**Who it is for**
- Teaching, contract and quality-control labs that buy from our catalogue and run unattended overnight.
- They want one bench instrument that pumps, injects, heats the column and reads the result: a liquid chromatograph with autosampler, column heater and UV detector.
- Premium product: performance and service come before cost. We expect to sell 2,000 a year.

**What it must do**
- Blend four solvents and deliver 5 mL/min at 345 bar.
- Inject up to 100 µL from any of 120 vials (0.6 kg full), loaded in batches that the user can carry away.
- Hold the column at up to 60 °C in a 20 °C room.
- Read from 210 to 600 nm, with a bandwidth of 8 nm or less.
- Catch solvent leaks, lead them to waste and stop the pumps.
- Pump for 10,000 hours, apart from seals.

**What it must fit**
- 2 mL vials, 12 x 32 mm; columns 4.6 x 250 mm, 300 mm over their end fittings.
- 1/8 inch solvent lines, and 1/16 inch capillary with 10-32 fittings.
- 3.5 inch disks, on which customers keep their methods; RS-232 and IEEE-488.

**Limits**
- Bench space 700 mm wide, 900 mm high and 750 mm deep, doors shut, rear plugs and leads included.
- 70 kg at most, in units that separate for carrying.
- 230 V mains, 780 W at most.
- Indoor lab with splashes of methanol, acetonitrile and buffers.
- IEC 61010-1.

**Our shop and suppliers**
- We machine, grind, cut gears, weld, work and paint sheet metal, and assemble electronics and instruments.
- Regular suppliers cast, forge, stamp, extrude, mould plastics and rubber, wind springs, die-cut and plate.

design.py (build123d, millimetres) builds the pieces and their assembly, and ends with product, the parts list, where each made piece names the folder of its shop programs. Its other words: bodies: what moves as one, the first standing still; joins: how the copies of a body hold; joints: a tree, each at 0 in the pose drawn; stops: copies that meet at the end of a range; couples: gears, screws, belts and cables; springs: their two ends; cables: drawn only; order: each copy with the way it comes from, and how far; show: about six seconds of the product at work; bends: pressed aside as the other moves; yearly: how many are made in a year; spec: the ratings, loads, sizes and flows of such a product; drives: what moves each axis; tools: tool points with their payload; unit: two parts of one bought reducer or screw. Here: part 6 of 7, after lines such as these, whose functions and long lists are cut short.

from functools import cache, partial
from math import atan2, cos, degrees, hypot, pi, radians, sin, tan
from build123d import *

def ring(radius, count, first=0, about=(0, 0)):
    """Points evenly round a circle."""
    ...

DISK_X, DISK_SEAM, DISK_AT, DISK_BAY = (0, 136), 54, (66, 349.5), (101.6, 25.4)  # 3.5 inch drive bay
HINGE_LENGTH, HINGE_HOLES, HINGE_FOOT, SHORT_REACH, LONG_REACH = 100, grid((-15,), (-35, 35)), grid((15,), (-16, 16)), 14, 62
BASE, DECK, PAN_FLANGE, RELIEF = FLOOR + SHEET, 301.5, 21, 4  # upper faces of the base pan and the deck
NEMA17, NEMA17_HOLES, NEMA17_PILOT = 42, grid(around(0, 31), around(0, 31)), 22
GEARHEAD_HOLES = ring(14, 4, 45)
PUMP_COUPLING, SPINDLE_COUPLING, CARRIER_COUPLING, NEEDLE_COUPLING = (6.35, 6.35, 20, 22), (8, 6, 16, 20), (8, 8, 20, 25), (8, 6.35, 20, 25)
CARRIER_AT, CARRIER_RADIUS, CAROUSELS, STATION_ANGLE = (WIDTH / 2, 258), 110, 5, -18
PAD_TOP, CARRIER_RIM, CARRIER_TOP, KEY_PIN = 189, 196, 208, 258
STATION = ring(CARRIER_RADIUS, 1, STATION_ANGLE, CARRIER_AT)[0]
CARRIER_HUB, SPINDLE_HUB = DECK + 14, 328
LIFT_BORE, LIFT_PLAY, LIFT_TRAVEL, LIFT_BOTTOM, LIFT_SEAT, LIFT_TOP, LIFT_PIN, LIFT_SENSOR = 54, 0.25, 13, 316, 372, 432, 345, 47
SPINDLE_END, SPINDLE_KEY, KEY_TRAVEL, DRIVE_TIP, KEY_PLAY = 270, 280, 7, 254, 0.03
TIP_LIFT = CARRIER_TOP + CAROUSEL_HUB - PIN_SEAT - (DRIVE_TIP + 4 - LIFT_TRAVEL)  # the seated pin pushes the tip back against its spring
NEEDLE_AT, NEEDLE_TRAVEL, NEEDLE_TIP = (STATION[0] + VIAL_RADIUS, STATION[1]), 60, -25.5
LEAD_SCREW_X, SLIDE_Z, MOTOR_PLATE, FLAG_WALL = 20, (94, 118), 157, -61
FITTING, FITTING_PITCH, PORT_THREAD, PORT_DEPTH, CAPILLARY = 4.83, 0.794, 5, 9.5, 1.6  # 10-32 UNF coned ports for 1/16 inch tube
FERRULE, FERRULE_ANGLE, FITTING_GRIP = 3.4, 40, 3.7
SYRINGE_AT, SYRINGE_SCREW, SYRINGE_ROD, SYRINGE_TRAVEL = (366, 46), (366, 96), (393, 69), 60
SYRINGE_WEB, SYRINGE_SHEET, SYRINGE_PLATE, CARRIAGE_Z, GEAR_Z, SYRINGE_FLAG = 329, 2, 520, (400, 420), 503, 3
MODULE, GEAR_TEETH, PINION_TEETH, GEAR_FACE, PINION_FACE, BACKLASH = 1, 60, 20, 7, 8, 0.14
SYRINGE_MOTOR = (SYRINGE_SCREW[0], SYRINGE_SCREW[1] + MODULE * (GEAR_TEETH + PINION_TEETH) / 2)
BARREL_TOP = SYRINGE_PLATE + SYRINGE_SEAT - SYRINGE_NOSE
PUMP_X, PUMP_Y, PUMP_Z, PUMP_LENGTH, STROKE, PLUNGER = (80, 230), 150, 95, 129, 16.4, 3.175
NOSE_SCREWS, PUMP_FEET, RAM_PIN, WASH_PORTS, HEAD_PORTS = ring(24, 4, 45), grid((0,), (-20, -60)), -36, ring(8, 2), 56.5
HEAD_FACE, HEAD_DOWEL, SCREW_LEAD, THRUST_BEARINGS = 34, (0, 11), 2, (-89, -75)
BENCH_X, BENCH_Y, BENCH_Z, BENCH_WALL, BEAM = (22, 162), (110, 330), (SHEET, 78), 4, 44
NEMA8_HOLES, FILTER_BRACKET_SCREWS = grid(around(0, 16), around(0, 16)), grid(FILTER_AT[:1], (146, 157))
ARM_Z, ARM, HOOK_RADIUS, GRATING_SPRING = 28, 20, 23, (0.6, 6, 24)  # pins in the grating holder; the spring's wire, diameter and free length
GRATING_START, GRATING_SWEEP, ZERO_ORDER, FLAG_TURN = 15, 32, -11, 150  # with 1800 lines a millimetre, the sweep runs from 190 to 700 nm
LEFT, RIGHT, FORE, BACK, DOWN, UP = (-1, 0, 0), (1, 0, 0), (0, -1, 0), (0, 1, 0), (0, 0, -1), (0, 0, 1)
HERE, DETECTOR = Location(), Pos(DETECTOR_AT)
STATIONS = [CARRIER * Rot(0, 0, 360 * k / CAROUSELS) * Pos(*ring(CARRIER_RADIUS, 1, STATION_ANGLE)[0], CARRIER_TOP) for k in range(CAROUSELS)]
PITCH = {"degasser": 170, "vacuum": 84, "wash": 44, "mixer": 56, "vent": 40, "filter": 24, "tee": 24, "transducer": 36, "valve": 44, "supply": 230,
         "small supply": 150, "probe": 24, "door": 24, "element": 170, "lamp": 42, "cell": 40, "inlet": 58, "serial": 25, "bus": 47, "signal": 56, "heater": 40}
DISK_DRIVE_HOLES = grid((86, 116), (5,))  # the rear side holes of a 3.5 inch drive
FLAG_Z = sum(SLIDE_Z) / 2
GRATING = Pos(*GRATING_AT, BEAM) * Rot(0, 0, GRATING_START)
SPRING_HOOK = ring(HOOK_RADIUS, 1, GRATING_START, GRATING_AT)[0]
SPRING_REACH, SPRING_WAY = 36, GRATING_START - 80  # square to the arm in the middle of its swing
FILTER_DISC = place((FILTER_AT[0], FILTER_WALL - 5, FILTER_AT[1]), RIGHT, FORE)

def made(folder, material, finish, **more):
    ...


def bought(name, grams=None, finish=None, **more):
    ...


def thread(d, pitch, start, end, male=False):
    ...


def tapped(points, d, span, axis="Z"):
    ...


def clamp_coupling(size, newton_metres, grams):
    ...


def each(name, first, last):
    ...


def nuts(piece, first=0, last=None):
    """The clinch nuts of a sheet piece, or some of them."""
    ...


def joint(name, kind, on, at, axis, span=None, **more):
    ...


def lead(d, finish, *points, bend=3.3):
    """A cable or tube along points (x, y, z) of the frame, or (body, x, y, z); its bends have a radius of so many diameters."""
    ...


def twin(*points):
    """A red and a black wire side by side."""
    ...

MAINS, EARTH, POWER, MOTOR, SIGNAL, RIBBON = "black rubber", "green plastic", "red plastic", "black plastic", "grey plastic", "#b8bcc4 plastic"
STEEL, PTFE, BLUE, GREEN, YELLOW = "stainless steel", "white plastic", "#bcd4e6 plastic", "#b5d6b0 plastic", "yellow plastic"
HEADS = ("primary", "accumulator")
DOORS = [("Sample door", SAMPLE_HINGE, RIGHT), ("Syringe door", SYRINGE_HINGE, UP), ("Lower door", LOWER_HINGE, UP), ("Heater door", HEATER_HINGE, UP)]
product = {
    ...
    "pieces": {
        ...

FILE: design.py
        "Needle motor nut": bought("CLINCH M4"),
        "Needle motor": bought("stepper motor NEMA 23, 0.8 N m, 24 V 1.5 A", 520, "black paint"),
        "Needle rotor": bought("stepper motor NEMA 23, 0.8 N m, 24 V 1.5 A", 190, "steel"),
        "Needle motor screw, thread lock": bought("ISO4762 M4x10"),
        "Needle coupling": clamp_coupling(NEEDLE_COUPLING, 4, 17),
        "Guide rod screw": bought("ISO4762 M4x10"),
        "Needle home switch": bought("slotted optical home switch 5 V 20 mA, 5 mm gap, with plug", 4, "black plastic"),
        "Seal retainer": made("seal_retainer", "stainless steel 316", "stainless steel"),
        "Needle guide": bought("PEEK tube 3.2 x 1.1, 22 long", 0.2, "#c8b48c plastic"),
        "Wash housing": made("wash_housing", "stainless steel 316", "stainless steel"),
        "Wash stub": bought("barbed tube stub 1/16 inch x 18, 316", 0.2, "stainless steel", material="stainless steel 316"),
        "Needle seal": bought("spring-energised needle seal 1 x 5 x 1.5, filled PTFE, 414 bar", 0.1, "black plastic"),
        "Wash septum": bought("pre-slit septum 5 x 1.5, FFKM", 0.1, "black rubber", material="rubber"),
        "Vial stripper": made("vial_stripper", "stainless steel 316", "stainless steel"),
        "Seal body": made("seal_body", "stainless steel 316", "stainless steel"),
        "Seal pack screw": bought("ISO7045 M4x45"),
        "Injector screw": bought("ISO4762 M4x12"),  # drawn without the collar that keeps it captive
        "Valve tray": made("valve_tray", "PP", "white plastic"),
        "Bypass tee": bought("capillary tee with three 10-32 ports, 316", 22, "stainless steel"),
        "Bypass tee screw": bought("ISO7045 M3x14"),
        "Syringe bracket": made("syringe_bracket", "stainless steel 304", "stainless steel"),
        "Flange bearing nut": bought("CLINCH M4"),
        "Syringe motor": bought("stepper motor NEMA 17, 0.35 N m, 24 V 1 A", 230, "brass", threads=tapped(NEMA17_HOLES, 3, (0, 5))),
        "Syringe rotor": bought("stepper motor NEMA 17, 0.35 N m, 24 V 1 A", 60, "steel"),
        "Syringe motor screw, thread lock": bought("ISO7045 M3x6"),
        "Syringe pinion": made("syringe_pinion", "brass C360", "brass"),
        "Pinion set screw, thread lock": bought("ISO4026 M3x5"),
        "Flange bearing": bought("flange bearing unit KFL08", 22, "zinc"),
        "Flange bearing ring": bought("flange bearing unit KFL08", 10, "steel", threads=tapped([(0, 12.6)], 3, (-7.5, -4), "Y")),
        "Flange bearing screw": bought("ISO4762 M4x10"),
        "Port block": made("port_block", "stainless steel 316", "stainless steel"),
        "Syringe barrel": bought("glass syringe 250 uL, stroke 60", 14, "clear", threads=[thread(6, 1, 0, 5, True)], material="glass"),
        "Syringe plunger": bought("glass syringe 250 uL, stroke 60", 4, "stainless steel", threads=[thread(3, 0.5, CARRIAGE_Z[0] - BARREL_TOP, CARRIAGE_Z[0] - BARREL_TOP - 6, True)]),
        "Port fitting": bought("compression screw 10-32 with ferrule, 316", 3, "stainless steel", threads=[thread(FITTING, FITTING_PITCH, 0, -FITTING_GRIP, True)]),
        "Port block screw": bought("ISO7045 M3x6"),
        "Syringe carriage": made("syringe_carriage", "acetal (POM)", "black plastic"),
        "Syringe flag": bought("grooved pin 3 x 28, stainless", 1.5, "stainless steel"),
        "Syringe nut": bought("lead screw Tr8x2 with flanged nut", 14, "brass"),
        "Syringe lead screw": bought("lead screw Tr8x2 with flanged nut", 76, "stainless steel"),
        "Syringe nut screw": bought("ISO7045 M3x10"),
        "Syringe gear": made("syringe_gear", "acetal (POM)", "white plastic"),
        "Gear set screw, thread lock": bought("ISO4026 M3x6"),
        "Bearing set screw, thread lock": bought("ISO4026 M3x4"),
        "Plunger thumb nut": bought("DIN466 M3"),
        "Syringe rod": made("syringe_rod", "stainless steel 303", "stainless steel"),
        "Syringe rod screw": bought("ISO4762 M4x8"),
        "Syringe foot": made("syringe_foot", "acetal (POM)", "black plastic"),
        "Syringe foot screw": bought("ISO7045 M3x12"),
        "Syringe home switch": bought("slotted optical home switch 5 V 20 mA, 5 mm gap, with plug", 4, "black plastic"),
        "Syringe home switch screw": bought("ISO7045 M3x8"),
        "Syringe bracket screw": bought("ISO7045 M3x6"),
        "Valve bulkhead": made("valve_bulkhead", "steel DC01", "#c9b25f zinc steel"),
        "Upper board standoff": bought("STANDOFF M3x8"),
        "High-pressure valve": bought("high-pressure solenoid valve, 316 with ruby ball on a 0.4 sapphire seat, 414 bar, 24 V 8 W (loop and syringe)", 240, "#8a6a4a paint"),  # 414 bar on the seat is 5 N
        "Injector valve": bought("solenoid valve, PEEK and FFKM, 3 bar, 24 V 6 W (waste and wash)", 170, "#8a6a4a paint"),
        "Injector valve screw, thread lock": bought("ISO7045 M3x6"),
        "Loop transducer": bought("flow-through pressure transducer 414 bar, 5 V", 110, "stainless steel"),
        "Loop transducer screw": bought("ISO7045 M3x6"),
        "Needle wash pump": bought("solenoid dosing pump 200 uL, 24 V 4 W", 110, "#8a6a4a paint"),
        "Needle wash pump screw, thread lock": bought("ISO7045 M3x6"),
        "Board bulkhead": made("board_bulkhead", "steel DC01", "#c9b25f zinc steel"),
        "Processor standoff": bought("STANDOFF M3x8"),
        "Processor board": made("processor_board", "FR4", "green plastic"),
        "Processor board screw": bought("ISO7045 M3x6"),
        "Bulkhead screw": bought("ISO7045 M3x6"),
        "Power supply": bought("enclosed switching power supply 100-240 V to 24 V 20 A", 1300, "aluminium"),
        "Power supply screw": bought("ISO7045 M3x6"),
        "Disk bracket": made("disk_bracket", "steel DC01", "#c9b25f zinc steel"),
        "Disk drive": bought("floppy disk drive 3.5 inch, 5 V", 420, "black plastic", threads=[hole for way in (-1, 1) for hole in tapped(DISK_DRIVE_HOLES, 3, (way * DISK_BAY[0] / 2, way * (DISK_BAY[0] / 2 - 6)), "X")]),
        "Disk drive screw": bought("ISO7045 M3x6"),
        "Disk bracket screw": bought("ISO7045 M3x6"),
        "Carrier": made("carrier", "PP-GF30", "#55585c plastic"),
        "Carrier key pin": bought("grooved pin 3 x 16, stainless", 0.9, "stainless steel"),
        "Carousel B": made("carousel", "PP", "yellow plastic"),
        "Carousel magnet": bought("ring magnet 8 x 3.2 x 3, NdFeB, nickel plated", 0.9, "chrome"),
        "Magnet screw": bought("TAPPING 2.9x9.5"),
        "Carousel C": made("carousel", "PP", "red plastic"),
        "Carousel D": made("carousel", "PP", "green plastic"),
        "Carousel E": made("carousel", "PP", "white plastic"),
        "Carousel A": made("carousel", "PP", "blue plastic"),
        "Vial": bought("sample vial 2 mL, 12 x 32, with septum cap", 5, "clear", material="glass", prop=True),
        "Liner": made("liner", "PP", "#e4e2d6 plastic"),
        "Bearing pad": made("bearing_pad", "acetal (POM)", "white plastic"),
        "Vial anvil": made("vial_anvil", "acetal (POM)", "white plastic"),
        "Drain nipple": bought("spin-weld hose nipple 8, PP", 1, "white plastic", material="PP"),
        "Carrier bridge": made("carrier_bridge", "steel DC01", "#c9b25f zinc steel"),
        "Pad screw": bought("ISO4762 M4x12"),
        "Liner screw": bought("ISO7045 M3x6"),
        "Rear deck rivet": bought("RIVET 4x3"),
        "Front frame": made("front_frame", "steel DC01", "#c9b25f zinc steel"),
        "Sill bar": made("sill_bar", "aluminium 6063-T6", "aluminium"),
        "Sill bar screw": bought("ISO7045 M3x10"),
        "Mains switch": bought("mains rocker switch, two poles, 250 V 16 A, snap-in", 14, "black plastic"),
        "Door sensor": bought("reflective door sensor 5 V", 6, "black plastic"),
        "Door sensor screw": bought("ISO7045 M3x6"),
        "Bay frame": made("bay_frame", "PP V0", "#d5d5c8 plastic"),
        "Bay frame screw": bought("ISO7045 M3x6"),
        "Syringe door switch": bought("plunger door switch, closed while pressed, 24 V 2 A, 3 N", 7, "black plastic"),
        "Syringe door switch screw": bought("ISO7045 M3x8"),
        "Console": made("console", "ABS V0", "#d5d5c8 plastic"),
        "Insert": bought("INSERT M5x8"),
        "Console key board": made("console_key_board", "FR4", "green plastic"),
        "Console key mat": made("console_key_mat", "rubber EPDM", "#a9abb0 rubber"),
        "Console overlay": made("console_overlay", "PC", "#8e9098 plastic"),
        "Console display": bought("graphic LCD module 320 x 240 with backlight, 5 V 2 W", 260, "#7f84e8 plastic"),
        "Console screw": bought("ISO7045 M5x8"),
        "Disk panel": made("disk_panel", "PP V0", "#d5d5c8 plastic"),
        "Disk panel screw": bought("ISO7045 M5x8"),
        "Middle cover": made("middle_cover", "PP V0", "#d5d5c8 plastic"),
        "Middle cover screw": bought("ISO7045 M5x8"),
        "Sample door": made("sample_door", "PP V0", "#d5d5c8 plastic"),
        "Sample door hinge": bought("concealed friction hinge 100 mm, reach 62, 90 deg stops, 0.8 N m", 30, "stainless steel", threads=tapped(HINGE_FOOT, 3, (LONG_REACH - 3, LONG_REACH), "Y")),
        "Sample door hinge leaf": bought("concealed friction hinge 100 mm, reach 62, 90 deg stops, 0.8 N m", 35, "stainless steel"),
        "Sample door hinge screw": bought("ISO7045 M5x8"),
        "Sample door frame screw": bought("ISO7045 M3x16"),
        "Lower door": made("lower_door", "PP V0", "#d5d5c8 plastic"),
        "Lower door hinge": bought("concealed friction hinge 100 mm, reach 14, 90 deg stops, 0.8 N m", 30, "stainless steel", threads=tapped([(-out, along) for out, along in HINGE_FOOT], 3, (SHORT_REACH - 3, SHORT_REACH), "Y")),
        "Lower door hinge leaf": bought("concealed friction hinge 100 mm, reach 14, 90 deg stops, 0.8 N m", 35, "stainless steel"),
        "Lower door hinge screw": bought("ISO7045 M5x8"),
        "Lower door frame screw": bought("ISO7045 M3x8"),
        "Front rivet": bought("RIVET 4x3"),
        "Syringe stay screw": bought("ISO7045 M3x6"),
        "Tube comb": bought("self-adhesive tube comb for six 1/8 inch tubes", 4, "white plastic"),
        "Grille door": made("grille_door", "ABS V0", "#d5d5c8 plastic"),
        "Grille magnet": bought("MAGNET 8x3"),
        "Front contact strip": bought("self-adhesive contact finger strip, beryllium copper", 6, "steel"),
        "Rear contact strip": bought("self-adhesive contact finger strip, beryllium copper", 6, "steel"),
        "Top cover": made("top_cover", "steel DC01", "#d5d5c8 paint"),
        "Top cover sleeve": bought("sleeve for a captive screw M3, 9 x 8, stainless", 3.5, "stainless steel"),
        "Top cover screw": bought("ISO7045 M3x16"),
        "Syringe door": made("syringe_door", "PP V0", "#d5d5c8 plastic"),
        "Syringe door hinge": bought("concealed friction hinge 100 mm, reach 14, 90 deg stops, 0.8 N m", 30, "stainless steel", threads=tapped([(-out, along) for out, along in HINGE_FOOT], 3, (SHORT_REACH - 3, SHORT_REACH), "Y")),
        "Syringe door hinge leaf": bought("concealed friction hinge 100 mm, reach 14, 90 deg stops, 0.8 N m", 35, "stainless steel"),
        "Syringe door hinge screw": bought("ISO7045 M5x8"),
        "Syringe door frame screw": bought("ISO7045 M3x8"),
        "Left panel": made("left_panel", "steel DC01", "#d5d5c8 paint"),
        "Right panel": made("right_panel", "steel DC01", "#d5d5c8 paint"),
        "Heater stud": made("heater_stud", "stainless steel 303", "stainless steel"),
        "Heater stud screw": bought("ISO7045 M3x6"),
        "Dimple screw": bought("ISO7045 M3x6"),
        "Panel screw": bought("ISO7045 M3x6"),
        "Spill tray": made("spill_tray", "PP", "#d5d5c8 plastic"),
        "Spill tray screw": bought("ISO7045 M3x12"),
        "Heater chassis": made("heater_chassis", "steel DC01", "#d5d5c8 paint"),
        "Hose grommet": bought("rubber grommet 8 x 10, grip 1.5", 0.3, "black rubber", material="rubber"),
        "Heater gland": bought("GLAND M16"),
        "Gland nut": bought("lock nut M16 x 1.5 for a cable gland, polyamide", 1.5, "grey plastic", threads=[thread(16, 1.5, 0, 5)]),
        "Heater shelf": made("heater_shelf", "steel DC01", "#d5d5c8 paint"),
        "Drip tray": made("drip_tray", "PP V0", "#d5d5c8 plastic"),
        "Drip tray screw": bought("TAPPING 4.2x13"),
        "Shelf rivet": bought("RIVET 4x3"),
        "Oven liner": made("oven_liner", "aluminium 5052-H32", "aluminium"),
        "Column rail": made("column_rail", "aluminium 6063-T6", "aluminium"),
        "Rail screw": bought("ISO7045 M3x6"),
        "Column clip": bought("sliding spring clip for columns", 2.5, "stainless steel", flexible=True),
        "Column": bought("HPLC column 4.6 x 250, 316", 110, "stainless steel"),
        "Heating element": bought("finned heating element 24 V 100 W with thermostat and thermal fuse", 300, "aluminium"),
        "Heating element screw": bought("ISO7045 M3x6"),
        "Oven fan": bought("fan 40 x 10, 24 V 1 W", 16, "black plastic"),
        "Oven fan screw": bought("ISO7045 M3x14"),
        "Oven duct": made("oven_duct", "aluminium 5052-H32", "aluminium"),
        "Duct grommet": bought("rubber grommet 4 x 6, grip 1.5", 0.1, "black rubber", material="rubber"),
        "Duct screw": bought("ISO7045 M3x6"),
        "Oven screw": bought("ISO7045 M3x6"),
        "Oven rivet": bought("RIVET 4x3"),
        "Oven end": made("oven_end", "aluminium 5052-H32", "aluminium"),
        "Outlet grommet": bought("rubber grommet 1.6 x 6, grip 1.5", 0.1, "black rubber", material="rubber"),
        "Probe grommet": bought("rubber grommet 4 x 6, grip 1.5", 0.1, "black rubber", material="rubber"),
        "Oven probe": bought("NTC air temperature probe 4 x 20, 10 kohm", 1.5, "stainless steel"),
        "Side jacket": made("side_jacket", "foam", "grey foam"),
        "Back jacket": made("back_jacket", "foam", "grey foam"),
        "Roof jacket": made("roof_jacket", "foam", "grey foam"),
        "Heater strip": made("heater_strip", "PP V0", "#d5d5c8 plastic"),
        "Heater strip screw": bought("ISO7045 M5x8"),
        "Heater door": made("heater_door", "ABS V0", "#d5d5c8 plastic"),
        "Door insulation": made("door_insulation", "foam", "grey foam"),
        "Door pad": made("door_pad", "foam", "grey foam"),
        "Heater door hinge": bought("concealed friction hinge 100 mm, reach 14, 90 deg stops, 0.8 N m", 30, "stainless steel", threads=tapped([(-out, along) for out, along in HINGE_FOOT], 3, (SHORT_REACH - 3, SHORT_REACH), "Y")),
        "Heater door hinge leaf": bought("concealed friction hinge 100 mm, reach 14, 90 deg stops, 0.8 N m", 35, "stainless steel"),
        "Heater door hinge screw": bought("ISO7045 M5x8"),
        "Heater door frame screw": bought("ISO7045 M3x6"),
        "Heater hood": made("heater_hood", "steel DC01", "#d5d5c8 paint"),
        "Heater hood screw": bought("ISO7045 M3x6"),
        "Detector chassis": made("detector_chassis", "steel DC01", "#c9b25f zinc steel"),
        "Detector standoff": bought("STANDOFF M3x8"),
        "Detector foot": bought("rubber foot 28 x 20 with steel washer", 14, "black rubber"),
        "Detector bezel": made("detector_bezel", "ABS V0", "#d5d5c8 plastic"),
        "Detector key board": made("detector_key_board", "FR4", "green plastic"),
        "Detector key mat": made("detector_key_mat", "rubber EPDM", "#d2d3cd rubber"),
        "Detector overlay": made("detector_overlay", "PC", "#b2b3b0 plastic"),
        "Detector display": bought("graphic LCD module 128 x 64, 5 V 0.5 W", 60, "#5f6668 plastic"),
        "Detector switch": bought("mains rocker switch, two poles, 250 V 6 A, snap-in", 10, "black plastic"),
        "Detector bezel screw": bought("ISO7045 M5x8"),
        "Detector inlet": bought("IEC C14 mains inlet 250 V 10 A with filter and fuse", 90, "black plastic", threads=tapped(ring(PITCH["inlet"] / 2, 2), 3, (0, 2))),
        "Detector fan": bought("fan 92 x 25, 24 V 3 W", 90, "black plastic"),
        "Detector terminals": bought("pluggable terminal strip, 12 poles", 20, "green plastic", threads=tapped(ring(PITCH["signal"] / 2, 2), 3, (0, 2))),
        "Optics bench": made("optics_bench", "aluminium A356", "black paint"),
        "Mirror": bought("concave UV mirror 36 mm, f 142, in a mount with two tilt screws", 45, "aluminium"),
        "Entrance slit": bought("slit 1.5 x 8 in a blackened stainless disc 10.9 x 1", 0.6, "black paint"),
        "Exit slit": bought("slit 1.5 x 8 in a blackened stainless disc 10.9 x 1", 0.6, "black paint"),
        "Beam splitter": bought("beam splitter with reference photodiode in its mount", 25, "black paint"),
        "Optics screw": bought("ISO7045 M3x8"),
        "Lid dowel": bought("ISO2338 3x10"),
        "Lid diamond pin": bought("diamond locating pin 3 m6 x 10, press shank", 0.5, "steel"),
        "Lens": bought("fused silica lens 12 mm, f 14", 0.6, "clear", material="glass"),  # drawn flat
        "Lamp": bought("pre-aligned deuterium lamp 30 W in its housing", 160, "aluminium"),
        "Lamp screw": bought("ISO7045 M3x6"),
        "Flow cell": bought("flow cell 10 mm path, 10 uL, 69 bar, with sample photodiode", 190, "stainless steel"),
        "Flow cell screw": bought("ISO7045 M3x6"),
        "Bench lid": made("bench_lid", "aluminium 5052-H32", "black anodised aluminium"),
        "Lid grommet": bought("rubber grommet 4 x 6, grip 4", 0.1, "black rubber", material="rubber"),
        "Grating motor": bought("geared stepper motor NEMA 17, low-backlash planetary 50:1, 3 N m, 24 V 0.5 A", 520, "black paint", threads=tapped(GEARHEAD_HOLES, 3, (0, 6))),
        "Grating motor shaft": bought("geared stepper motor NEMA 17, low-backlash planetary 50:1, 3 N m, 24 V 0.5 A", 35, "steel"),
        "Grating motor screw, thread lock": bought("ISO7045 M3x8"),
        "Grating holder": made("grating_holder", "aluminium 6061-T6", "black anodised aluminium"),
        "Grating set screw, thread lock": bought("ISO4026 M3x8"),
        "Grating": bought("plane holographic grating 25 x 25, 1800 lines/mm", 9, "chrome", material="glass"),
        "Spring arm": bought("grooved pin with neck DIN 1469, 3 x 20", 1.1, "steel"),
        "Grating flag": bought("ISO2338 3x20"),
        "Spring post": bought("grooved pin with neck DIN 1469, 3 x 13", 0.7, "steel"),
        "Grating spring": made("grating_spring", "stainless steel 304", "stainless steel"),
        "Home probe": bought("back-biased Hall home sensor 5 V in a flanged probe, with plug", 6, "black plastic"),
        "Home probe screw": bought("ISO7045 M3x6"),
        "Filter bracket": made("filter_bracket", "steel DC01", "black paint"),
        "Filter motor": bought("stepper motor NEMA 8, 0.018 N m, 24 V 0.4 A", 45, "black paint", threads=tapped(NEMA8_HOLES, 2, (0, 4))),
        "Filter rotor": bought("stepper motor NEMA 8, 0.018 N m, 24 V 0.4 A", 15, "steel"),
        "Filter motor screw, thread lock": bought("ISO7045 M2x4"),
        "Filter wheel": made("filter_wheel", "aluminium 6061-T6", "black anodised aluminium"),
        "Filter set screw, thread lock": bought("ISO4026 M3x5"),
        "Order filter": bought("long-pass glass filter 370 nm, 10 x 2", 0.4, "clear", material="glass"),
        "Erbium filter": bought("erbium glass calibration filter 10 x 2", 0.5, "clear", material="glass"),
        "Filter flag": bought("ISO2338 3x6"),
        "Bench lid screw": bought("ISO7045 M3x10"),
        "Bench screw": bought("ISO7045 M3x8"),
        "Detector supply": bought("enclosed switching power supply 100-240 V to 24 V 5 A", 480, "aluminium"),
        "Lamp supply": bought("deuterium lamp supply 24 V, 300 mA out", 380, "aluminium"),
        "Detector board": made("detector_board", "FR4", "green plastic"),
        "Detector board screw": bought("ISO7045 M3x6"),
        "Detector hood": made("detector_hood", "steel DC01", "#d5d5c8 paint"),
        "Detector hood screw": bought("ISO7045 M3x6"),
        "Detector cover": made("detector_cover", "ABS V0", "#d5d5c8 plastic"),
        "Cover magnet": bought("MAGNET 8x3"),
        "Cord connector": bought("angled IEC C13 connector, moulded on its cord with a strain relief", 35, "black plastic"),
        "Heater plug": bought("keyed latching plug, 6 poles, 9 A, moulded on its cable with a strain relief", 18, "black plastic"),
    },
    "bodies": {
        "frame": ["Base pan-1"],
        "primary screw": ["Thrust bearing inner ring-1", "Thrust bearing inner ring-3", "Ball screw-1", "Ball screw lock nut, thread lock-1", "Pump rotor-1",
            "Pump coupling-1", *each("Clamp screw", 1, 2)],
        "accumulator screw": ["Thrust bearing inner ring-2", "Thrust bearing inner ring-4", "Ball screw-2", "Ball screw lock nut, thread lock-2", "Pump rotor-2",
            "Pump coupling-2", *each("Clamp screw", 3, 4)],
        "primary ram": ["Pump ram-1", "Ball nut-1", "Plunger-1", "Ram guide pin-1"],
        "accumulator ram": ["Pump ram-2", "Ball nut-2", "Plunger-2", "Ram guide pin-2"],

        "lift": ["Lift housing-1", *each("Switch insert", 1, 2), *each("Spindle bearing outer ring", 1, 2), "Spindle motor-1", "Lift cap-1", *each("Lift cap screw", 1, 3),
            "Lift motor rod-1", "Lift guide pin-1", "Carousel home switch-1", *each("Home switch screw", 5, 6)],
        "spindle": [*each("Spindle bearing inner ring", 1, 2), "Spindle-1", "Tip spring-1", "Wheel hub-1", "Carousel wheel-1", *each("Wheel screw, thread lock", 1, 2),
            "Hub set screw, thread lock-1", "Spindle motor shaft-1", "Spindle coupling-1", *each("Spindle clamp screw", 1, 2)],
        "drive tip": ["Drive tip-1", "Tip key-1", "Drive pin-1"],
        "carrier": [*each("Carrier bearing inner ring", 1, 2), "Carrier shaft-1", "Wheel hub-2", "Carrier wheel-1", *each("Wheel screw, thread lock", 3, 4),
            "Hub set screw, thread lock-2", "Carrier motor shaft-1", "Carrier coupling-1", *each("Clamp screw", 5, 6), "Carrier-1", "Carrier key pin-1"],
        "needle": ["Needle slide-1", *each("Slide bush", 1, 2), "Needle tee-1", "Needle flag-1", "Needle nut-1", *each("Needle nut screw", 1, 2), "Needle-1",
            "Loop fitting-1"],
        "needle screw": ["Needle lead screw-1", "Needle rotor-1", "Needle coupling-1", *each("Clamp screw", 7, 8), "Screw bearing inner ring-1", "Journal nut, thread lock-1"],
        "syringe rotor": ["Syringe rotor-1", "Syringe pinion-1", "Pinion set screw, thread lock-1"],
        "syringe screw": ["Flange bearing ring-1", "Syringe lead screw-1", "Syringe gear-1", "Gear set screw, thread lock-1", "Bearing set screw, thread lock-1"],
        "syringe": ["Syringe plunger-1", "Syringe carriage-1", "Syringe flag-1", "Syringe nut-1", *each("Syringe nut screw", 1, 2), "Plunger thumb nut-1"],
        "carousel B": ["Carousel B-1", "Carousel magnet-1", "Magnet screw-1"],
        "carousel C": ["Carousel C-1", "Carousel magnet-2", "Magnet screw-2"],
        "carousel D": ["Carousel D-1", "Carousel magnet-3", "Magnet screw-3"],
        "carousel E": ["Carousel E-1", "Carousel magnet-4", "Magnet screw-4"],
        "carousel A": ["Carousel A-1", "Carousel magnet-5", "Magnet screw-5", *each("Vial", 1, 24)],
        "sample door": ["Sample door-1", *each("Insert", 13, 14), "Sample door hinge leaf-1", *each("Sample door hinge screw", 1, 2)],
        "lower door": ["Lower door-1", *each("Insert", 15, 16), "Lower door hinge leaf-1", *each("Lower door hinge screw", 1, 2)],
        "syringe door": ["Syringe door-1", *each("Insert", 17, 18), "Syringe door hinge leaf-1", *each("Syringe door hinge screw", 1, 2)],
        "heater door": ["Heater door-1", *each("Door insulation", 1, 2), *each("Door pad", 1, 2), *each("Insert", 21, 22), "Heater door hinge leaf-1",
            *each("Heater door hinge screw", 1, 2)],
        "grating": ["Grating motor shaft-1", "Grating holder-1", "Grating set screw, thread lock-1", "Grating-1", "Spring arm-1", "Grating flag-1"],
        "filter wheel": ["Filter rotor-1", "Filter wheel-1", "Filter set screw, thread lock-1", "Order filter-1", "Erbium filter-1", "Filter flag-1"],
    },
    # The heater hangs in keyholes on its studs
    "joins": [
        *[[copy, "Base pan-1", "press"] for copy in nuts("base pan")],
        *[[copy, "Base pan-1", "press"] for copy in [*each("Pump board standoff", 1, 4)]],
        ["Drain elbow-1", "Leak tray-1", "press"],
        *[[copy, "Vent bracket-1", "press"] for copy in nuts("vent bracket")],
        *[[copy, "Pump tray-1", "press"] for copy in nuts("pump tray")],
        *[[copy, "Bearing cartridge-1", "press"] for copy in ["Thrust bearing outer ring-1", "Thrust bearing outer ring-3"]],
        *[[copy, "Bearing cartridge-2", "press"] for copy in ["Thrust bearing outer ring-2", "Thrust bearing outer ring-4"]],
        *[[copy, "Ball screw-1", "press"] for copy in ["Thrust bearing inner ring-1", "Thrust bearing inner ring-3"]],
        *[[copy, "Ball screw-2", "press"] for copy in ["Thrust bearing inner ring-2", "Thrust bearing inner ring-4"]],
        ["Circlip-1", "Bearing cartridge-1", "snap"],
        ["Circlip-2", "Bearing cartridge-2", "snap"],
        ["Pump coupling-1", "Pump rotor-1", "clamp"],
        ["Pump coupling-1", "Ball screw-1", "clamp"],
        ["Pump coupling-2", "Pump rotor-2", "clamp"],
        ["Pump coupling-2", "Ball screw-2", "clamp"],
        ["Ram bush-1", "Pump nose-1", "press"],
        ["Ram bush-2", "Pump nose-2", "press"],
        *[[f"Nose dowel-{k}", f"Pump nose-{k}", "press"] for k in (1, 2)],
        ["Wash seal-1", "Seal wash housing-1", "press"],
        ["Wash seal-2", "Seal wash housing-2", "press"],
        ["Head dowel-1", "Seal wash housing-1", "press"],
        ["Head dowel-2", "Seal wash housing-2", "press"],
        ["Plunger seal-1", "Pump head-1", "press"],
        ["Plunger seal-2", "Pump head-2", "press"],
        *[[copy, "Degasser tray-1", "press"] for copy in nuts("degasser tray")],
        *[[copy, "Rear panel-1", "press"] for copy in nuts("rear panel")],
        ["Earth stud-1", "Rear panel-1", "press"],
        ["Rear cover post-1", "Rear cover-1", "press"],
        *[[copy, "Deck-1", "press"] for copy in nuts("deck")],
        *[[copy, "Deck-1", "press"] for copy in [*each("Injector nut", 1, 2)]],
        *[[copy, "Lift housing-1", "press"] for copy in [*each("Switch insert", 1, 2)]],
        *[[copy, "Lift housing-1", "press"] for copy in [*each("Spindle bearing outer ring", 1, 2)]],
        *[[copy, "Spindle-1", "press"] for copy in [*each("Spindle bearing inner ring", 1, 2)]],
        *[[copy, "Outer housing-1", "press"] for copy in each("Dowel", 1, 2)],
        ["Tip key-1", "Drive tip-1", "press"],
        ["Drive pin-1", "Drive tip-1", "press"],
        ["Spindle coupling-1", "Spindle motor shaft-1", "clamp"],
        ["Spindle coupling-1", "Spindle-1", "clamp"],
        ["Lift guide pin-1", "Lift housing-1", "press"],
        *[[copy, "Lift bracket-1", "press"] for copy in nuts("lift bracket")],
        *[[copy, "Carrier housing-1", "press"] for copy in [*each("Carrier bearing outer ring", 1, 2)]],
        *[[copy, "Carrier shaft-1", "press"] for copy in [*each("Carrier bearing inner ring", 1, 2)]],
        *[[copy, "Drive frame-1", "press"] for copy in nuts("drive frame")],
        ["Carrier coupling-1", "Carrier motor shaft-1", "clamp"],
        ["Carrier coupling-1", "Carrier shaft-1", "clamp"],
        *[[copy, "Injector base-1", "press"] for copy in [*each("Guide rod", 1, 2)]],
        ["Stop collar-1", "Guide rod-1", "press"],
        ["Stop collar-2", "Guide rod-2", "press"],
        ["Screw bearing outer ring-1", "Injector base-1", "press"],
        ["Needle guide-1", "Seal retainer-1", "press"],
        *[[f"Wash stub-{k}", f"Wash housing-{(k + 1) // 2}", "braze"] for k in range(1, 5)],
        *[[copy, "Needle slide-1", "press"] for copy in [*each("Slide bush", 1, 2)]],
        ["Needle tee-1", "Needle slide-1", "press"],
        ["Needle flag-1", "Needle slide-1", "press"],
        *[[copy, "Motor plate-1", "press"] for copy in [*each("Needle motor nut", 1, 4)]],
        ["Needle coupling-1", "Needle rotor-1", "clamp"],
        ["Needle coupling-1", "Needle lead screw-1", "clamp"],
        ["Needle seal-1", "Wash housing-1", "press"],
        *[[copy, "Seal body-1", "press"] for copy in [*each("Needle seal", 2, 3)]],
        ["Wash septum-1", "Wash housing-2", "press"],
        *[[copy, "Syringe bracket-1", "press"] for copy in nuts("syringe bracket")],
        *[[copy, "Syringe bracket-1", "press"] for copy in [*each("Flange bearing nut", 1, 2)]],
        ["Syringe flag-1", "Syringe carriage-1", "press"],
        *[[copy, "Valve bulkhead-1", "press"] for copy in nuts("valve bulkhead")],
        *[[copy, "Valve bulkhead-1", "press"] for copy in [*each("Upper board standoff", 1, 8)]],
        [*nuts("board bulkhead"), "Board bulkhead-1", "press"],
        *[[copy, "Board bulkhead-1", "press"] for copy in [*each("Processor standoff", 1, 9)]],
        ["Carrier key pin-1", "Carrier-1", "press"],
        *[[copy, "Carousel A-1", "rests"] for copy in [*each("Vial", 1, 24)]],
        ["Drain nipple-1", "Liner-1", "weld"],
        *[[copy, "Carrier bridge-1", "press"] for copy in nuts("carrier bridge")],
        *[[copy, "Front frame-1", "press"] for copy in nuts("front frame")],
        ["Mains switch-1", "Front frame-1", "snap"],
        *[[copy, "Console-1", "press"] for copy in [*each("Insert", 1, 4)]],
        ["Console key board-1", "Console-1", "glue"],
        ["Console key mat-1", "Console key board-1", "glue"],
        ["Console overlay-1", "Console key mat-1", "glue"],
        ["Console display-1", "Console-1", "glue"],
        *[[copy, "Disk panel-1", "press"] for copy in [*each("Insert", 5, 8)]],
        *[[copy, "Middle cover-1", "press"] for copy in [*each("Insert", 9, 12)]],
        *[[copy, "Sample door-1", "press"] for copy in [*each("Insert", 13, 14)]],
        *[[copy, "Lower door-1", "press"] for copy in [*each("Insert", 15, 16)]],
        ["Tube comb-1", "Front frame-1", "glue"],
        *[[copy, "Grille door-1", "glue"] for copy in [*each("Grille magnet", 1, 2)]],
        *[[copy, "Front frame-1", "magnet"] for copy in [*each("Grille magnet", 1, 2)]],
        *[[copy, "Front frame-1", "glue"] for copy in [*each("Front contact strip", 1, 2)]],
        *[[copy, "Rear panel-1", "glue"] for copy in [*each("Rear contact strip", 1, 2)]],
        *[[copy, "Top cover-1", "press"] for copy in nuts("top cover")],
        *[[copy, "Syringe door-1", "press"] for copy in [*each("Insert", 17, 18)]],
        ["Heater chassis-1", "Heater stud-1", "rests"],
        ["Heater chassis-1", "Heater stud-2", "rests"],
        ["Heater chassis-1", "Heater stud-3", "rests"],
        ["Heater chassis-1", "Heater stud-4", "rests"],
        *[[copy, "Heater chassis-1", "press"] for copy in nuts("heater chassis")],
        *[[copy, "Heater shelf-1", "press"] for copy in nuts("heater shelf")],
        *[[copy, "Oven liner-1", "press"] for copy in nuts("oven liner")],
        *[[copy, "Column rail-2", "clamp"] for copy in [*each("Column clip", 1, 2)]],
        *[[copy, "Column-1", "clamp"] for copy in [*each("Column clip", 1, 2)]],
        *[[copy, "Heater strip-1", "press"] for copy in [*each("Insert", 19, 20)]],
        ["Door insulation-1", "Heater door-1", "glue"],
        ["Door insulation-2", "Door insulation-1", "glue"],
        ["Door pad-1", "Door insulation-2", "glue"],
        ["Door pad-2", "Door pad-1", "glue"],
        *[[copy, "Oven liner-1", "glue"] for copy in each("Side jacket", 1, 2)],
        ["Back jacket-1", "Oven duct-1", "glue"],
        ["Roof jacket-1", "Oven end-2", "glue"],
        ["Oven probe-1", "Probe grommet-1", "press"],
        *[[copy, "Heater door-1", "press"] for copy in [*each("Insert", 21, 22)]],
        *[[copy, "Detector chassis-1", "press"] for copy in nuts("detector chassis")],
        *[[copy, "Detector chassis-1", "press"] for copy in [*each("Detector standoff", 1, 8)]],
        *[[copy, "Top cover-1", "rests"] for copy in [*each("Detector foot", 1, 4)]],
        *[[copy, "Detector bezel-1", "press"] for copy in [*each("Insert", 23, 26)]],
        ["Detector key board-1", "Detector bezel-1", "glue"],
        ["Detector key mat-1", "Detector key board-1", "glue"],
        ["Detector overlay-1", "Detector key mat-1", "glue"],
        ["Detector display-1", "Detector bezel-1", "glue"],
        ["Detector switch-1", "Detector bezel-1", "snap"],
        ["Earth stud-2", "Detector chassis-1", "press"],
        ["Grating-1", "Grating holder-1", "glue"],
        *[[copy, "Optics bench-1", "press"] for copy in [*each("Dowel", 3, 8), "Lid dowel-1", "Lid diamond pin-1"]],
        *[[copy, "Optics bench-1", "glue"] for copy in [*each("Lens", 1, 2), "Entrance slit-1", "Exit slit-1"]],
        *[[copy, "Grating holder-1", "press"] for copy in ["Spring arm-1", "Grating flag-1"]],
        ["Spring post-1", "Bench lid-1", "press"],
        *[[copy, "Filter bracket-1", "press"] for copy in nuts("filter bracket")],
        *[[copy, "Filter wheel-1", "glue"] for copy in ["Order filter-1", "Erbium filter-1"]],
        ["Filter flag-1", "Filter wheel-1", "press"],
        *[[copy, "Detector cover-1", "glue"] for copy in [*each("Cover magnet", 1, 2)]],
        *[[copy, "Detector chassis-1", "magnet"] for copy in [*each("Cover magnet", 1, 2)]],
        ["Cord connector-1", "Mains inlet-1", "press"],
        ["Cord connector-2", "Detector inlet-1", "press"],
        ["Heater plug-1", "Heater socket-1", "press"],
    ],
    "joints": [
        joint("carrier", "hinge", "frame", (*CARRIER_AT, DECK), UP),
        *[joint(f"carousel {letter}", "hinge", "carrier", tuple(where.position), UP, lifts_off=True) for letter, where in zip("BCDEA", STATIONS)],
        joint("lift", "slide", "frame", (*STATION, LIFT_PIN), DOWN, (0, LIFT_TRAVEL)),
        joint("spindle", "hinge", "lift", (*STATION, SPINDLE_HUB), UP),
        joint("drive tip", "slide", "spindle", (*STATION, SPINDLE_KEY), UP, (0, KEY_TRAVEL)),
        joint("needle", "slide", "frame", (*NEEDLE_AT, DECK + FLAG_Z), DOWN, (0, NEEDLE_TRAVEL)),
        joint("needle screw", "hinge", "frame", (NEEDLE_AT[0] + LEAD_SCREW_X, NEEDLE_AT[1], DECK + MOTOR_PLATE), UP),
        joint("syringe", "slide", "frame", (*SYRINGE_SCREW, CARRIAGE_Z[0]), DOWN, (0, SYRINGE_TRAVEL)),
        joint("syringe screw", "hinge", "frame", (*SYRINGE_SCREW, SYRINGE_PLATE), UP),
        joint("syringe rotor", "hinge", "frame", (*SYRINGE_MOTOR, SYRINGE_PLATE), UP),
        *[joint(f"{name} ram", "slide", "frame", (x, PUMP_Y, PUMP_Z), FORE, (0, STROKE)) for name, x in zip(HEADS, PUMP_X)],
        *[joint(f"{name} screw", "hinge", "frame", (x, PUMP_Y + 82, PUMP_Z), BACK) for name, x in zip(HEADS, PUMP_X)],
        joint("grating", "hinge", "frame", tuple((DETECTOR * GRATING).position), UP, (ZERO_ORDER, GRATING_SWEEP)),
        joint("filter wheel", "hinge", "frame", tuple((DETECTOR * FILTER_DISC).position), BACK),
        *[joint(door.lower(), "hinge", "frame", at, axis, (0, 90), holds_by=[f"{door} hinge-1", f"{door} hinge leaf-1"]) for door, at, axis in DOORS],
    ],
    "stops": [
        *[{"joint": door.lower(), "at": angle, "between": [f"{door} hinge leaf-1", f"{door} hinge-1"]} for door, _, _ in DOORS for angle in (0, 90)],
        *[{"joint": "drive tip", "at": end, "between": ["Tip key-1", "Spindle-1"]} for end in (0, KEY_TRAVEL)],
        {"joint": "needle", "at": NEEDLE_TRAVEL, "between": ["Needle slide-1", "Stop collar-1"]},
    ],
    "bends": [["Wash septum-1", "Needle-1"]],
    "springs": [
        {"copy": "Tip spring-1", "from": ["drive tip", [*STATION, SPINDLE_END + 22]], "to": ["spindle", [*STATION, SPINDLE_END + 36]]},
        {"copy": "Grating spring-1", **{end: [body, list((DETECTOR * Pos(*ring(along, 1, SPRING_WAY, SPRING_HOOK)[0], BEAM + ARM_Z)).position)]
                                        for end, body, along in (("from", "grating", 1.5), ("to", "frame", SPRING_REACH - 1.5))}},
    ],
    "couples": [
        {"follows": "needle screw", "drive": "needle", "ratio": 360 / SCREW_LEAD, "between": ["Needle lead screw-1", "Needle nut-1"], "unit": True},
        {"follows": "syringe screw", "drive": "syringe", "ratio": 360 / SCREW_LEAD, "between": ["Syringe lead screw-1", "Syringe nut-1"], "unit": True},
        {"follows": "syringe rotor", "drive": "syringe screw", "ratio": -GEAR_TEETH / PINION_TEETH, "between": ["Syringe pinion-1", "Syringe gear-1"]},
        *[{"follows": f"{name} screw", "drive": f"{name} ram", "ratio": 360 / SCREW_LEAD, "between": [f"Ball screw-{k}", f"Ball nut-{k}"], "unit": True} for k, name in enumerate(HEADS, 1)],
    ],
    "drives": [
        {"joint": "carrier", "by": ["Carrier motor-1", "Carrier motor shaft-1"], "rated": 1.5, "peak": 3, "speed": 45},
        {"joint": "lift", "by": ["Lift motor-1", "Lift motor rod-1"], "rated": 40, "peak": 60, "speed": 15},
        {"joint": "spindle", "by": ["Spindle motor-1", "Spindle motor shaft-1"], "rated": 0.3, "peak": 0.5, "speed": 90},
        {"joint": "needle", "by": ["Needle motor-1", "Needle rotor-1"], "rated": 150, "peak": 400, "speed": 20},
        {"joint": "syringe", "by": ["Syringe motor-1", "Syringe rotor-1"], "rated": 80, "peak": 200, "speed": 10},
        {"joint": "primary ram", "by": ["Pump motor-1", "Pump rotor-1"], "rated": 400, "peak": 900, "speed": 40},
        {"joint": "accumulator ram", "by": ["Pump motor-2", "Pump rotor-2"], "rated": 400, "peak": 900, "speed": 21},
        {"joint": "grating", "by": ["Grating motor-1", "Grating motor shaft-1"], "rated": 0.5, "peak": 3, "speed": 30},
        {"joint": "filter wheel", "by": ["Filter motor-1", "Filter rotor-1"], "rated": 0.01, "peak": 0.018, "speed": 180},
    ],
    "tools": [
        {"on": "Carrier-1", "at": [*STATION, CARRIER_TOP], "payload_kg": 0.6},  # 120 full vials
        {"on": "Needle-1", "at": [*NEEDLE_AT, DECK + NEEDLE_TIP], "payload_kg": 0.0001},  # 100 microlitres
    ],
    # The doors stand open only to show the works; in use the syringe stops when its door opens
    "show": [
        {"move": {"sample door": 90, "syringe door": 90}, "seconds": 0.8},
        {"move": {"carrier": 72, "primary ram": STROKE, "grating": GRATING_SWEEP, "filter wheel": 90}, "seconds": 1.2},
        {"move": {"lift": LIFT_TRAVEL, "drive tip": TIP_LIFT, "accumulator ram": STROKE, "primary ram": 0}, "seconds": 0.6},
        {"move": {"spindle": 90, "carousel A": 90, "primary ram": STROKE, "accumulator ram": 0}, "seconds": 1},
        {"move": {"needle": NEEDLE_TRAVEL, "accumulator ram": STROKE, "primary ram": 0}, "seconds": 0.9},
        {"move": {"syringe": 36, "primary ram": STROKE, "accumulator ram": 0}, "seconds": 0.9},
        {"move": {"needle": 0, "accumulator ram": STROKE, "primary ram": 0, "grating": 4, "filter wheel": 0}, "seconds": 0.9},
    ],
    "spec": {"grams": 60800, "volts": 230, "watts": 780, "hot": {"Heating element-1": 90},
             "flows": [{"of": "water", "bar": 345, "in": [x, PUMP_Y - HEAD_PORTS, PUMP_Z - 33], "out": [x, PUMP_Y - HEAD_PORTS, PUMP_Z + 18], "bore": 0.23} for x in PUMP_X],
             "loads": [{"joint": "primary ram", "newtons": 273}, {"joint": "accumulator ram", "newtons": 273}]},
    # Rails: mains 100-240 V through the fused inlet and the two-pole switch, which cuts all drives, to the supply; 24 V 20 A from the supply to
    #   the processor board (7 A fuse) and the three driver boards (5 A fuse each); 5 V 2 A from a converter on each board. An RS-485 bus links them.
    #   Each motor has a 3 A bridge on its driver board, limited to 2 A.
    # Pump driver: motors 0, 1 the two pumps; inputs 0, 1 their home switches, 2, 3 the transducers, 4 the degasser's vacuum sensor, 5 the leak sensor, which stops the pumps;
    #   outputs 0 to 3 the proportioning valve, 4 the vacuum pump, 5 the seal wash pump.
    # Sample driver: motors 0 carrier, 1 lift, 2 spindle; inputs 0 carrier, 1 lift, 2 carousel wheel, 3 reed switch, 4 door.
    # Injector driver: motors 0 needle, 1 syringe; inputs 0, 1 needle up and down, 2 syringe, 3 loop transducer; outputs 0 to 3 the valves, 4 the wash pump.
    #   The 24 V feed of motor 1's bridge runs through the guard plug to the syringe door's switch; on the other boards a link closes that plug.
    #   The board reads the feed behind the switch; when it fails, the injection ends, and the syringe is homed once the door is shut.
    # Processor board: heater 4.2 A, oven probe and oven fan through the heater socket; the fan, display, keys, disk drive and the rear ports. The steppers hold without brakes or encoders.
    # Cable ties, edge strips, plugs and the fittings on bought units are left off; the loop valve and the loop transducer each have a tee
    "cables": [
        # Mains and earth
        lead(7, MAINS, (160, 585, 385), (560, 585, 385), (720, 600, 325), (790, 600, 272), (850, 600, 3.5), (850, 700, 3.5), bend=20),  # power cord
        lead(5, MAINS, (111, 528.5, 385), (111, 128, 385), (110, 128, 543), (22, 128, 543)),  # inlet to switch
        lead(5, MAINS, (22, 128, 529), (86, 128, 529), (85, 495, 528), (85, 495, 351.5)),  # switch to supply
        lead(2.5, EARTH, (141, 528.5, 385), (141, 518, 385), (184.5, 518, 385), (184.5, 567.7, 385)),  # inlet to earth stud
        lead(2.5, EARTH, (195.5, 567.7, 385), (195.5, 496, 385), (165, 495, 384), (165, 495, 351.5)),  # earth stud to supply
        # 24 V and bus
        lead(4, POWER, (85, 305, 351.5), (85, 305, 374), (52, 304, 374), (52, 480, 374), (52, 480, 346), (12, 480, 346), (12, 508, 346), (12, 508, 381), (36.9, 508, 381)),  # supply to processor
        lead(4, POWER, (111, 305, 351.5), (111, 305, 378), (110, 514, 378), (242, 514, 378), (242, 514, 50), (242, 480, 50), (213, 480, 50), (213, 480, 24.6)),  # supply to pump driver
        lead(4, POWER, (137, 305, 351.5), (137, 305, 416), (138, 332, 415), (335.4, 332, 415)),  # supply to sample driver
        lead(4, POWER, (163, 305, 351.5), (163, 305, 530), (162, 332, 530), (335.4, 332, 530)),  # supply to injector driver
        lead(3, SIGNAL, (36.9, 394, 377), (16, 394, 377), (16, 394, 578), (314, 394, 578), (314, 440, 578), (314, 440, 526), (335.4, 440, 526)),  # processor to injector driver
        lead(3, SIGNAL, (335.4, 440, 514), (314, 440, 514), (314, 440, 411), (335.4, 440, 411)),  # injector driver to sample driver
        lead(3, SIGNAL, (335.4, 440, 399), (234, 440, 399), (234, 496, 400), (234, 496, 62), (106, 496, 62), (105, 476, 62), (105, 476, 24.6)),  # sample driver to pump driver
        # Processor board
        lead(3.5, POWER, (36.9, 478, 379), (14, 478, 379), (14, 478, 344), (14, 454, 344), (64, 454, 344), (64, 520, 344), (388, 520, 344), (388, 558.5, 344)),  # heater, to its socket
        lead(2.5, SIGNAL, (36.9, 432, 377), (16, 432, 377), (16, 432, 340), (64, 432, 340), (64, 526, 340), (395, 526, 340), (395, 558.5, 342)),  # oven probe, to the socket
        *twin((36.9, 420, 387), (16, 420, 387), (16, 420, 336), (64, 420, 336), (64, 532, 336), (402, 532, 336), (402, 546, 344), (402, 558.5, 344)),  # oven fan, to the socket
        *twin((36.9, 520, 473), (16, 520, 473), (16, 500, 472), (16, 500, 572), (126, 500, 572), (125, 500, 470), (125, 543.5, 470)),  # fan
        lead(2.5, POWER, (36.9, 308, 381), (16, 308, 381), (16, 178, 380), (100, 178, 380), (100, 178, 348), (100, 151, 348)),  # disk drive power
        lead(1.3, RIBBON, (36.9, 304, 417), (18, 304, 417), (18, 158, 416), (18, 158, 348), (56, 158, 348), (56, 151, 348)),  # disk drive
        lead(1.3, RIBBON, (36.9, 304, 517), (18, 304, 517), (18, 80, 516), (94, 80, 516), (95, 80, 500.8), (95, 41.4, 500.8)),  # display
        lead(1.3, RIBBON, (36.9, 304, 479), (12, 304, 479), (12, 80, 480), (206, 80, 480), (206, 68, 480), (207, 68, 557.5), (207, 44.3, 557.5)),  # keys
        lead(1.3, RIBBON, (36.9, 494, 533), (18, 494, 533), (18, 494, 550), (34, 494, 550), (34, 552, 550), (33, 552, 530), (33, 558.5, 530)),  # signal terminals
        lead(1.3, RIBBON, (36.9, 518, 505), (18, 518, 505), (18, 552, 504), (34, 552, 504), (33, 552, 465), (33, 558.5, 465)),  # serial port A
        lead(1.3, RIBBON, (36.9, 518, 431), (18, 518, 431), (18, 552, 432), (34, 552, 432), (33, 552, 420), (33, 558.5, 420)),  # serial port B
        lead(1.3, RIBBON, (36.9, 446, 533), (18, 446, 533), (18, 446, 356), (33, 446, 355), (33, 558.5, 355)),  # IEEE-488 port
        # Column heater
        lead(7, MOTOR, (395, 613.5, 344), (395, 645, 344), (526, 645, 344), (526, 436, 344)),  # its lead of six cores, from the plug
        lead(3.5, POWER, (526, 436, 344), (526, 330, 344), (526, 300, 320), (526, 223.5, 320)),  # element
        *twin((524, 436, 344), (524, 410, 344), (526, 410, 530), (526, 211.5, 530)),  # oven fan
        lead(2.5, SIGNAL, (528, 436, 344), (528, 420, 344), (591, 420, 344), (591, 380, 380), (591, 165, 380), (578, 165, 380)),  # oven probe
        # Pump driver
        lead(4, MOTOR, (123, 493, 24.6), (123, 493, 56), (80, 492, 56), (80, 492, 115), (80, 355, 115)),  # primary motor
        lead(2.5, SIGNAL, (113, 408, 24.6), (113, 408, 118), (114, 186, 118), (114, 186, 138), (80, 186, 138), (80, 186, 126.5)),  # primary home switch
        lead(2.5, SIGNAL, (137, 408, 24.6), (137, 408, 126), (114, 408, 126), (114, 196, 126), (135, 195, 126), (135, 195, 114.5)),  # primary transducer
        lead(4, MOTOR, (152, 493, 24.6), (152, 493, 56), (230, 492, 56), (230, 370, 56), (230, 370, 115), (230, 355, 115)),  # accumulator motor
        lead(2.5, SIGNAL, (125, 408, 24.6), (125, 408, 118), (126, 186, 118), (126, 186, 138), (230, 186, 138), (230, 186, 126.5)),  # accumulator home switch
        lead(2.5, SIGNAL, (149, 408, 24.6), (149, 408, 126), (150, 196, 126), (175, 195, 126), (175, 195, 114.5)),  # accumulator transducer
        lead(2.5, SIGNAL, (161, 408, 24.6), (161, 408, 112), (346, 408, 112), (346, 275, 112), (346, 275, 102)),  # vacuum sensor
        lead(2.5, SIGNAL, (173, 408, 24.6), (173, 408, 40), (173, 380, 40), (288, 380, 40), (288, 124, 40), (330, 124, 42), (330, 104, 42), (330, 104, 32.5)),  # leak sensor
        *twin((188, 408, 24.6), (188, 408, 58), (188, 94, 58), (188, 94, 79), (145, 94.5, 79), (145, 94.5, 66.5)),  # solenoid A
        *twin((198, 408, 24.6), (198, 408, 58), (198, 102, 58), (198, 102, 79), (184, 113, 79), (145, 113.5, 79), (145, 113.5, 66.5)),  # solenoid B
        *twin((208, 408, 24.6), (208, 408, 60), (192, 380, 60), (192, 90, 60), (192, 90, 76), (165, 94.5, 76), (165, 94.5, 66.5)),  # solenoid C
        *twin((188, 417, 24.6), (188, 417, 94), (192, 134, 94), (192, 134, 76), (186, 114, 76), (165, 113.5, 76), (165, 113.5, 66.5)),  # solenoid D
        *twin((198, 417, 24.6), (198, 417, 72), (336, 416, 72), (336, 416, 52), (336, 395, 52), (347, 395, 52)),  # vacuum pump
        *twin((208, 417, 24.6), (208, 417, 48), (208, 430, 48), (208, 430, 134), (155, 430, 134), (155, 250, 134), (155, 250, 118.5)),  # seal wash pump
        # Sample driver
        lead(4, MOTOR, (335.4, 422, 428), (222, 422, 428), (222, 422, 460), (222, 294, 460), (222.5, 294, 432), (222.5, 279, 432)),  # carrier motor
        lead(3, MOTOR, (335.4, 393, 428), (304, 393, 428), (304, 392, 456), (304, 248, 456), (327.1, 248, 455), (327.1, 237, 455)),  # lift motor
        lead(3, MOTOR, (335.4, 364, 428), (240, 364, 428), (240, 364, 472), (240, 224, 472), (258, 224, 472), ("lift", 310.1, 224, 478), ("lift", 310.1, 224, 412)),  # spindle motor
        lead(2.5, SIGNAL, (335.4, 432, 343), (186, 432, 343), (186, 432, 306), (186, 290, 306), (160, 290, 306), (160, 258, 306), (160, 258, 325.9), (171.5, 258, 325.9)),  # carrier wheel
        lead(2.5, SIGNAL, (335.4, 420, 343), (304, 420, 343), (304, 284, 344), (327.1, 284, 345), (327.1, 274, 345)),  # lift switch
        lead(2.5, SIGNAL, (335.4, 408, 343), (304, 408, 343), (304, 408, 308), (256, 408, 308), (256, 174, 308), (236, 174, 308), (236, 174, 332), (264, 174, 332), ("lift", 327.1, 174, 338.4), ("lift", 327.1, 197.5, 338.4)),  # carousel wheel
        *twin((335.4, 394.8, 343), (304, 394.8, 343), (304, 396, 320), (278, 396, 320), (278, 194, 320), (297.4, 194.3, 320), (297.4, 194.3, 309.5)),  # reed switch
        lead(2.5, SIGNAL, (335.4, 384, 343), (304, 384, 343), (304, 384, 312), (248, 384, 312), (248, 86, 312), (248, 86, 332), (248, 66, 332), (207, 66, 332)),  # door sensor
        # Injector driver
        lead(4, MOTOR, (335.4, 422, 543), (310, 422, 543), (310, 422, 512), (310, 266, 512), (402.1, 266, 511.5), (402.1, 252, 511.5)),  # needle motor
        lead(3, MOTOR, (335.4, 393, 543), (314, 393, 543), (314, 392, 574), (366, 392, 574), (366, 392, 552), (366, 157, 552)),  # syringe motor
        lead(2.5, SIGNAL, (335.4, 432, 458), (300, 432, 458), (300, 168, 458), (380, 168, 458), (380, 168, 408), (380, 148, 408), (402.1, 148, 407.5), (402.1, 160, 407.5)),  # needle up
        lead(2.5, SIGNAL, (335.4, 420, 458), (314, 420, 458), (314, 420, 432), (314, 264, 432), (376, 264, 432), (376, 150, 432), (376, 150, 348), (402.1, 150, 347.5), (402.1, 160, 347.5)),  # needle down
        lead(2.5, SIGNAL, (335.4, 408, 458), (300, 408, 458), (300, 408, 438), (300, 100, 438), (300, 99, 410), (326, 99, 410)),  # syringe switch
        lead(2.5, POWER, (323, 64, 532), (334, 64, 532), (334, 170, 532), (324, 300, 538), (324, 378, 538), (335.4, 378, 538)),  # syringe door's switch
        lead(2.5, SIGNAL, (335.4, 396, 458), (310, 396, 458), (310, 396, 424), (310, 502, 424), (404, 502, 424), (404, 476, 424), (404, 475, 400), (393, 475, 400)),  # loop transducer
        *twin((335.4, 357, 458), (310, 357, 458), (310, 356, 400), (310, 298, 400), (406, 298, 400), (406, 345, 400), (395, 345, 400)),  # loop valve
        *twin((335.4, 347, 458), (304, 347, 458), (304, 348, 480), (304, 298, 480), (406, 298, 480), (406, 345, 480), (395, 345, 480)),  # syringe valve
        *twin((335.4, 337, 458), (312, 337, 458), (312, 298, 458), (406, 298, 458), (406, 404, 458), (406, 405, 400), (395, 405, 400)),  # waste valve
        *twin((335.4, 357, 467), (314, 357, 467), (314, 356, 578), (406, 356, 578), (406, 404, 578), (406, 405, 480), (395, 405, 480)),  # wash valve
        *twin((335.4, 347, 467), (310, 347, 467), (310, 502, 468), (310, 502, 448), (408, 502, 448), (408, 502, 480), (408, 475, 480), (397, 475, 480)),  # needle wash pump
        # Detector
        lead(7, MAINS, (320, 508.5, 725), (346, 508.5, 725), (346, 630, 725), (346, 630, 3.5), (346, 700, 3.5)),  # power cord
        lead(4, MAINS, (271, 451.5, 725), (271, 32, 725), (322, 32, 724), (322, 32, 637.5), (322, 18, 637.5)),  # inlet to switch
        lead(4, MAINS, (308, 18, 637.5), (308, 74, 637.5), (308, 74, 666), (280, 74, 666), (280, 428, 666), (316, 428, 666), (316, 428, 644.5)),  # switch to supply
        lead(2.5, EARTH, (301, 451.5, 725), (301, 440, 725), (270, 440, 724), (270, 440, 690), (290.5, 440, 690), (290.5, 490.7, 690)),  # inlet to earth stud
        lead(2.5, EARTH, (279.5, 490.7, 690), (279.5, 448, 690), (260, 448, 690), (260, 428, 690), (260, 428, 644.5)),  # earth stud to supply
        lead(3, POWER, (314, 312, 644.5), (314, 312, 656), (314, 272, 656), (257, 273, 656), (257, 273, 614.6)),  # supply to driver
        lead(3, POWER, (288, 312, 644.5), (288, 312, 660), (288, 128, 660), (260, 128, 660), (260, 128, 614.6)),  # supply to detector board
        lead(3, POWER, (262, 312, 644.5), (262, 312, 656), (262, 370, 656), (215, 370, 656), (215, 370, 644.5)),  # supply to lamp supply
        lead(3, SIGNAL, (273, 128, 614.6), (273, 128, 642), (294, 128, 642), (294, 164, 642), (261, 165, 642), (261, 165, 614.6)),  # bus
        lead(3, MOTOR, (244, 183, 614.6), (244, 183, 747.5), (244, 160, 747.5), (196, 160, 747.5), (196, 180, 747.5), (181, 180, 747.5)),  # grating motor
        lead(3, MOTOR, (244, 212, 614.6), (244, 212, 704), (232, 140, 704), (159, 140, 704), (159, 140, 649), (146, 140, 649)),  # filter motor
        lead(2.5, SIGNAL, (329, 173, 614.6), (329, 173, 708), (250, 222, 708), (112, 222, 708), (112, 186, 708), (136.8, 186.2, 708), (136.8, 186.2, 695)),  # grating's home probe
        lead(2.5, SIGNAL, (329, 185, 614.6), (329, 185, 714), (318, 112, 714), (136, 119, 714), (136, 119, 695)),  # filter wheel's home probe
        lead(1.3, RIBBON, (329.5, 104, 614.6), (329.5, 104, 672), (321, 150, 672), (321, 470, 672), (285, 470, 660), (285, 481.5, 660)),  # signal terminals
        lead(1.3, RIBBON, (329.5, 74, 614.6), (329.5, 74, 680), (236, 120, 680), (236, 460, 680), (225, 470, 660), (225, 481.5, 660)),  # serial port
        lead(4, SIGNAL, (33, 569.5, 530), (33, 600, 530), (33, 600, 660), (285, 600, 660), (285, 492.5, 660)),  # inject start, from the cabinet's terminals
        *twin((329, 248, 614.6), (329, 248, 720), (145, 248, 721), (145, 466.5, 721)),  # fan
        lead(2.5, SIGNAL, (329, 258, 614.6), (329, 258, 656), (330, 410, 656), (215, 410, 656), (215, 410, 644.5)),  # lamp on
        lead(3, MAINS, (105, 390, 644.5), (105, 390, 692), (106, 94, 692), (138, 94, 692), (138, 70, 692), (114, 70, 692), (114, 70, 665)),  # lamp
        lead(2.5, SIGNAL, (248, 70, 614.6), (248, 70, 676), (188, 85, 676), (188, 85, 664)),
        lead(2.5, SIGNAL, (248, 90, 614.6), (248, 90, 698), (206, 128, 698), (206, 128, 670), (206, 118.5, 656), (198.6, 118.5, 652)),
        lead(1.3, RIBBON, (306, 127, 614.6), (306, 127, 754), (278, 128, 753.2), (278, 20.9, 753.2)),  # display
        lead(1.3, RIBBON, (304, 58, 614.6), (304, 58, 646), (304, 16, 646), (304, 16, 728), (270, 16, 728.7), (270, 8.3, 728.7)),  # keys
        # Solvent and wash lines, in under the grille
        lead(3.2, BLUE, (40, -40, 1.6), (97, -4, 1.6), (160, 22, 1.6), (242, 34, 1.6), (242, 56, 1.6), (242, 56, 82), (242, 100, 82), (336, 100, 82), (336, 114, 82)),  # solvent A
        lead(3.2, BLUE, (90, -70, 1.6), (150, -4, 1.6), (200, 18, 1.6), (247, 34, 1.6), (247, 56, 1.6), (247, 56, 82), (247, 96, 82), (356, 96, 82), (356, 114, 82)),  # solvent B
        lead(3.2, PTFE, (150, -70, 1.6), (193, -9, 1.6), (230, 14, 1.6), (252, 34, 1.6), (252, 56, 1.6), (252, 56, 82), (252, 92, 82), (376, 92, 82), (376, 114, 82)),  # solvent C
        lead(3.2, GREEN, (215, -80, 1.6), (245, -14, 1.6), (257, 12, 1.6), (257, 34, 1.6), (257, 56, 1.6), (257, 56, 82), (257, 88, 82), (396, 88, 82), (396, 114, 82)),  # solvent D
        lead(3.2, PTFE, (250, -85, 1.6), (262, -12, 1.6), (266, 10, 1.6), (262, 34, 1.6), (262, 56, 1.6), (262, 56, 70), (262, 384, 70), (155, 384, 70), (155, 265, 74.5)),  # seal wash
        lead(3.2, GREEN, (300, -85, 1.6), (308, -14, 1.6), (285, 14, 1.6), (267, 34, 1.6), (267, 56, 1.6), (267, 56, 76), (268, 506, 76), (268, 506, 456), (354, 506, 456), (354, 448, 456), (353, 448, 480), (353, 460, 480)),  # needle wash
        # Degasser, pump, injector, column and flow cell
        lead(1.6, PTFE, (336, 114, 52), (336, 106, 52), (300, 106, 52), (300, 116, 52), (184, 116, 52), (184, 116, 34.5), (176, 116, 34.5)),  # degassed A
        lead(1.6, PTFE, (356, 114, 52), (356, 92, 52), (356, 92, 34.5), (176, 92, 34.5)),  # degassed B
        lead(1.6, PTFE, (376, 114, 52), (376, 83, 52), (376, 83, 34), (118, 83, 34), (118, 116, 34.5), (134, 116, 34.5)),  # degassed C
        lead(1.6, PTFE, (396, 114, 52), (396, 80, 52), (396, 80, 38), (124, 80, 38), (124, 92, 34.5), (134, 92, 34.5)),  # degassed D
        lead(4, PTFE, (366, 290, 80), (366, 328, 80), (366, 328, 108), (366, 357, 108), (366, 357, 86)),  # vacuum hose
        lead(1.6, PTFE, (155, 123, 36.5), (155, 131, 36.5), (80, 131, 36), (80, 93.5, 36), (80, 93.5, 60)),  # to the primary head
        lead(1.6, STEEL, (80, 93.5, 115), (80, 93.5, 122), (118, 94, 122), (118, 196, 122), (118, 195, 76.5), (124, 195, 76.5)),  # to the primary transducer
        lead(1.6, STEEL, (146, 195, 76.5), (155, 195, 76.5), (155, 195, 48), (230, 140, 48), (230, 93.5, 48), (230, 93.5, 60)),  # to the accumulator head
        lead(1.6, STEEL, (230, 93.5, 115), (230, 93.5, 122), (192, 94, 122), (192, 196, 122), (192, 195, 76.5), (186, 195, 76.5)),  # to the system transducer
        lead(1.6, STEEL, (164, 195, 80.5), (158, 195, 80.5), (158, 150, 80.5), (158, 150, 96), (180, 150, 96), (180, 125, 95), (169, 125, 95)),  # to the vent valve
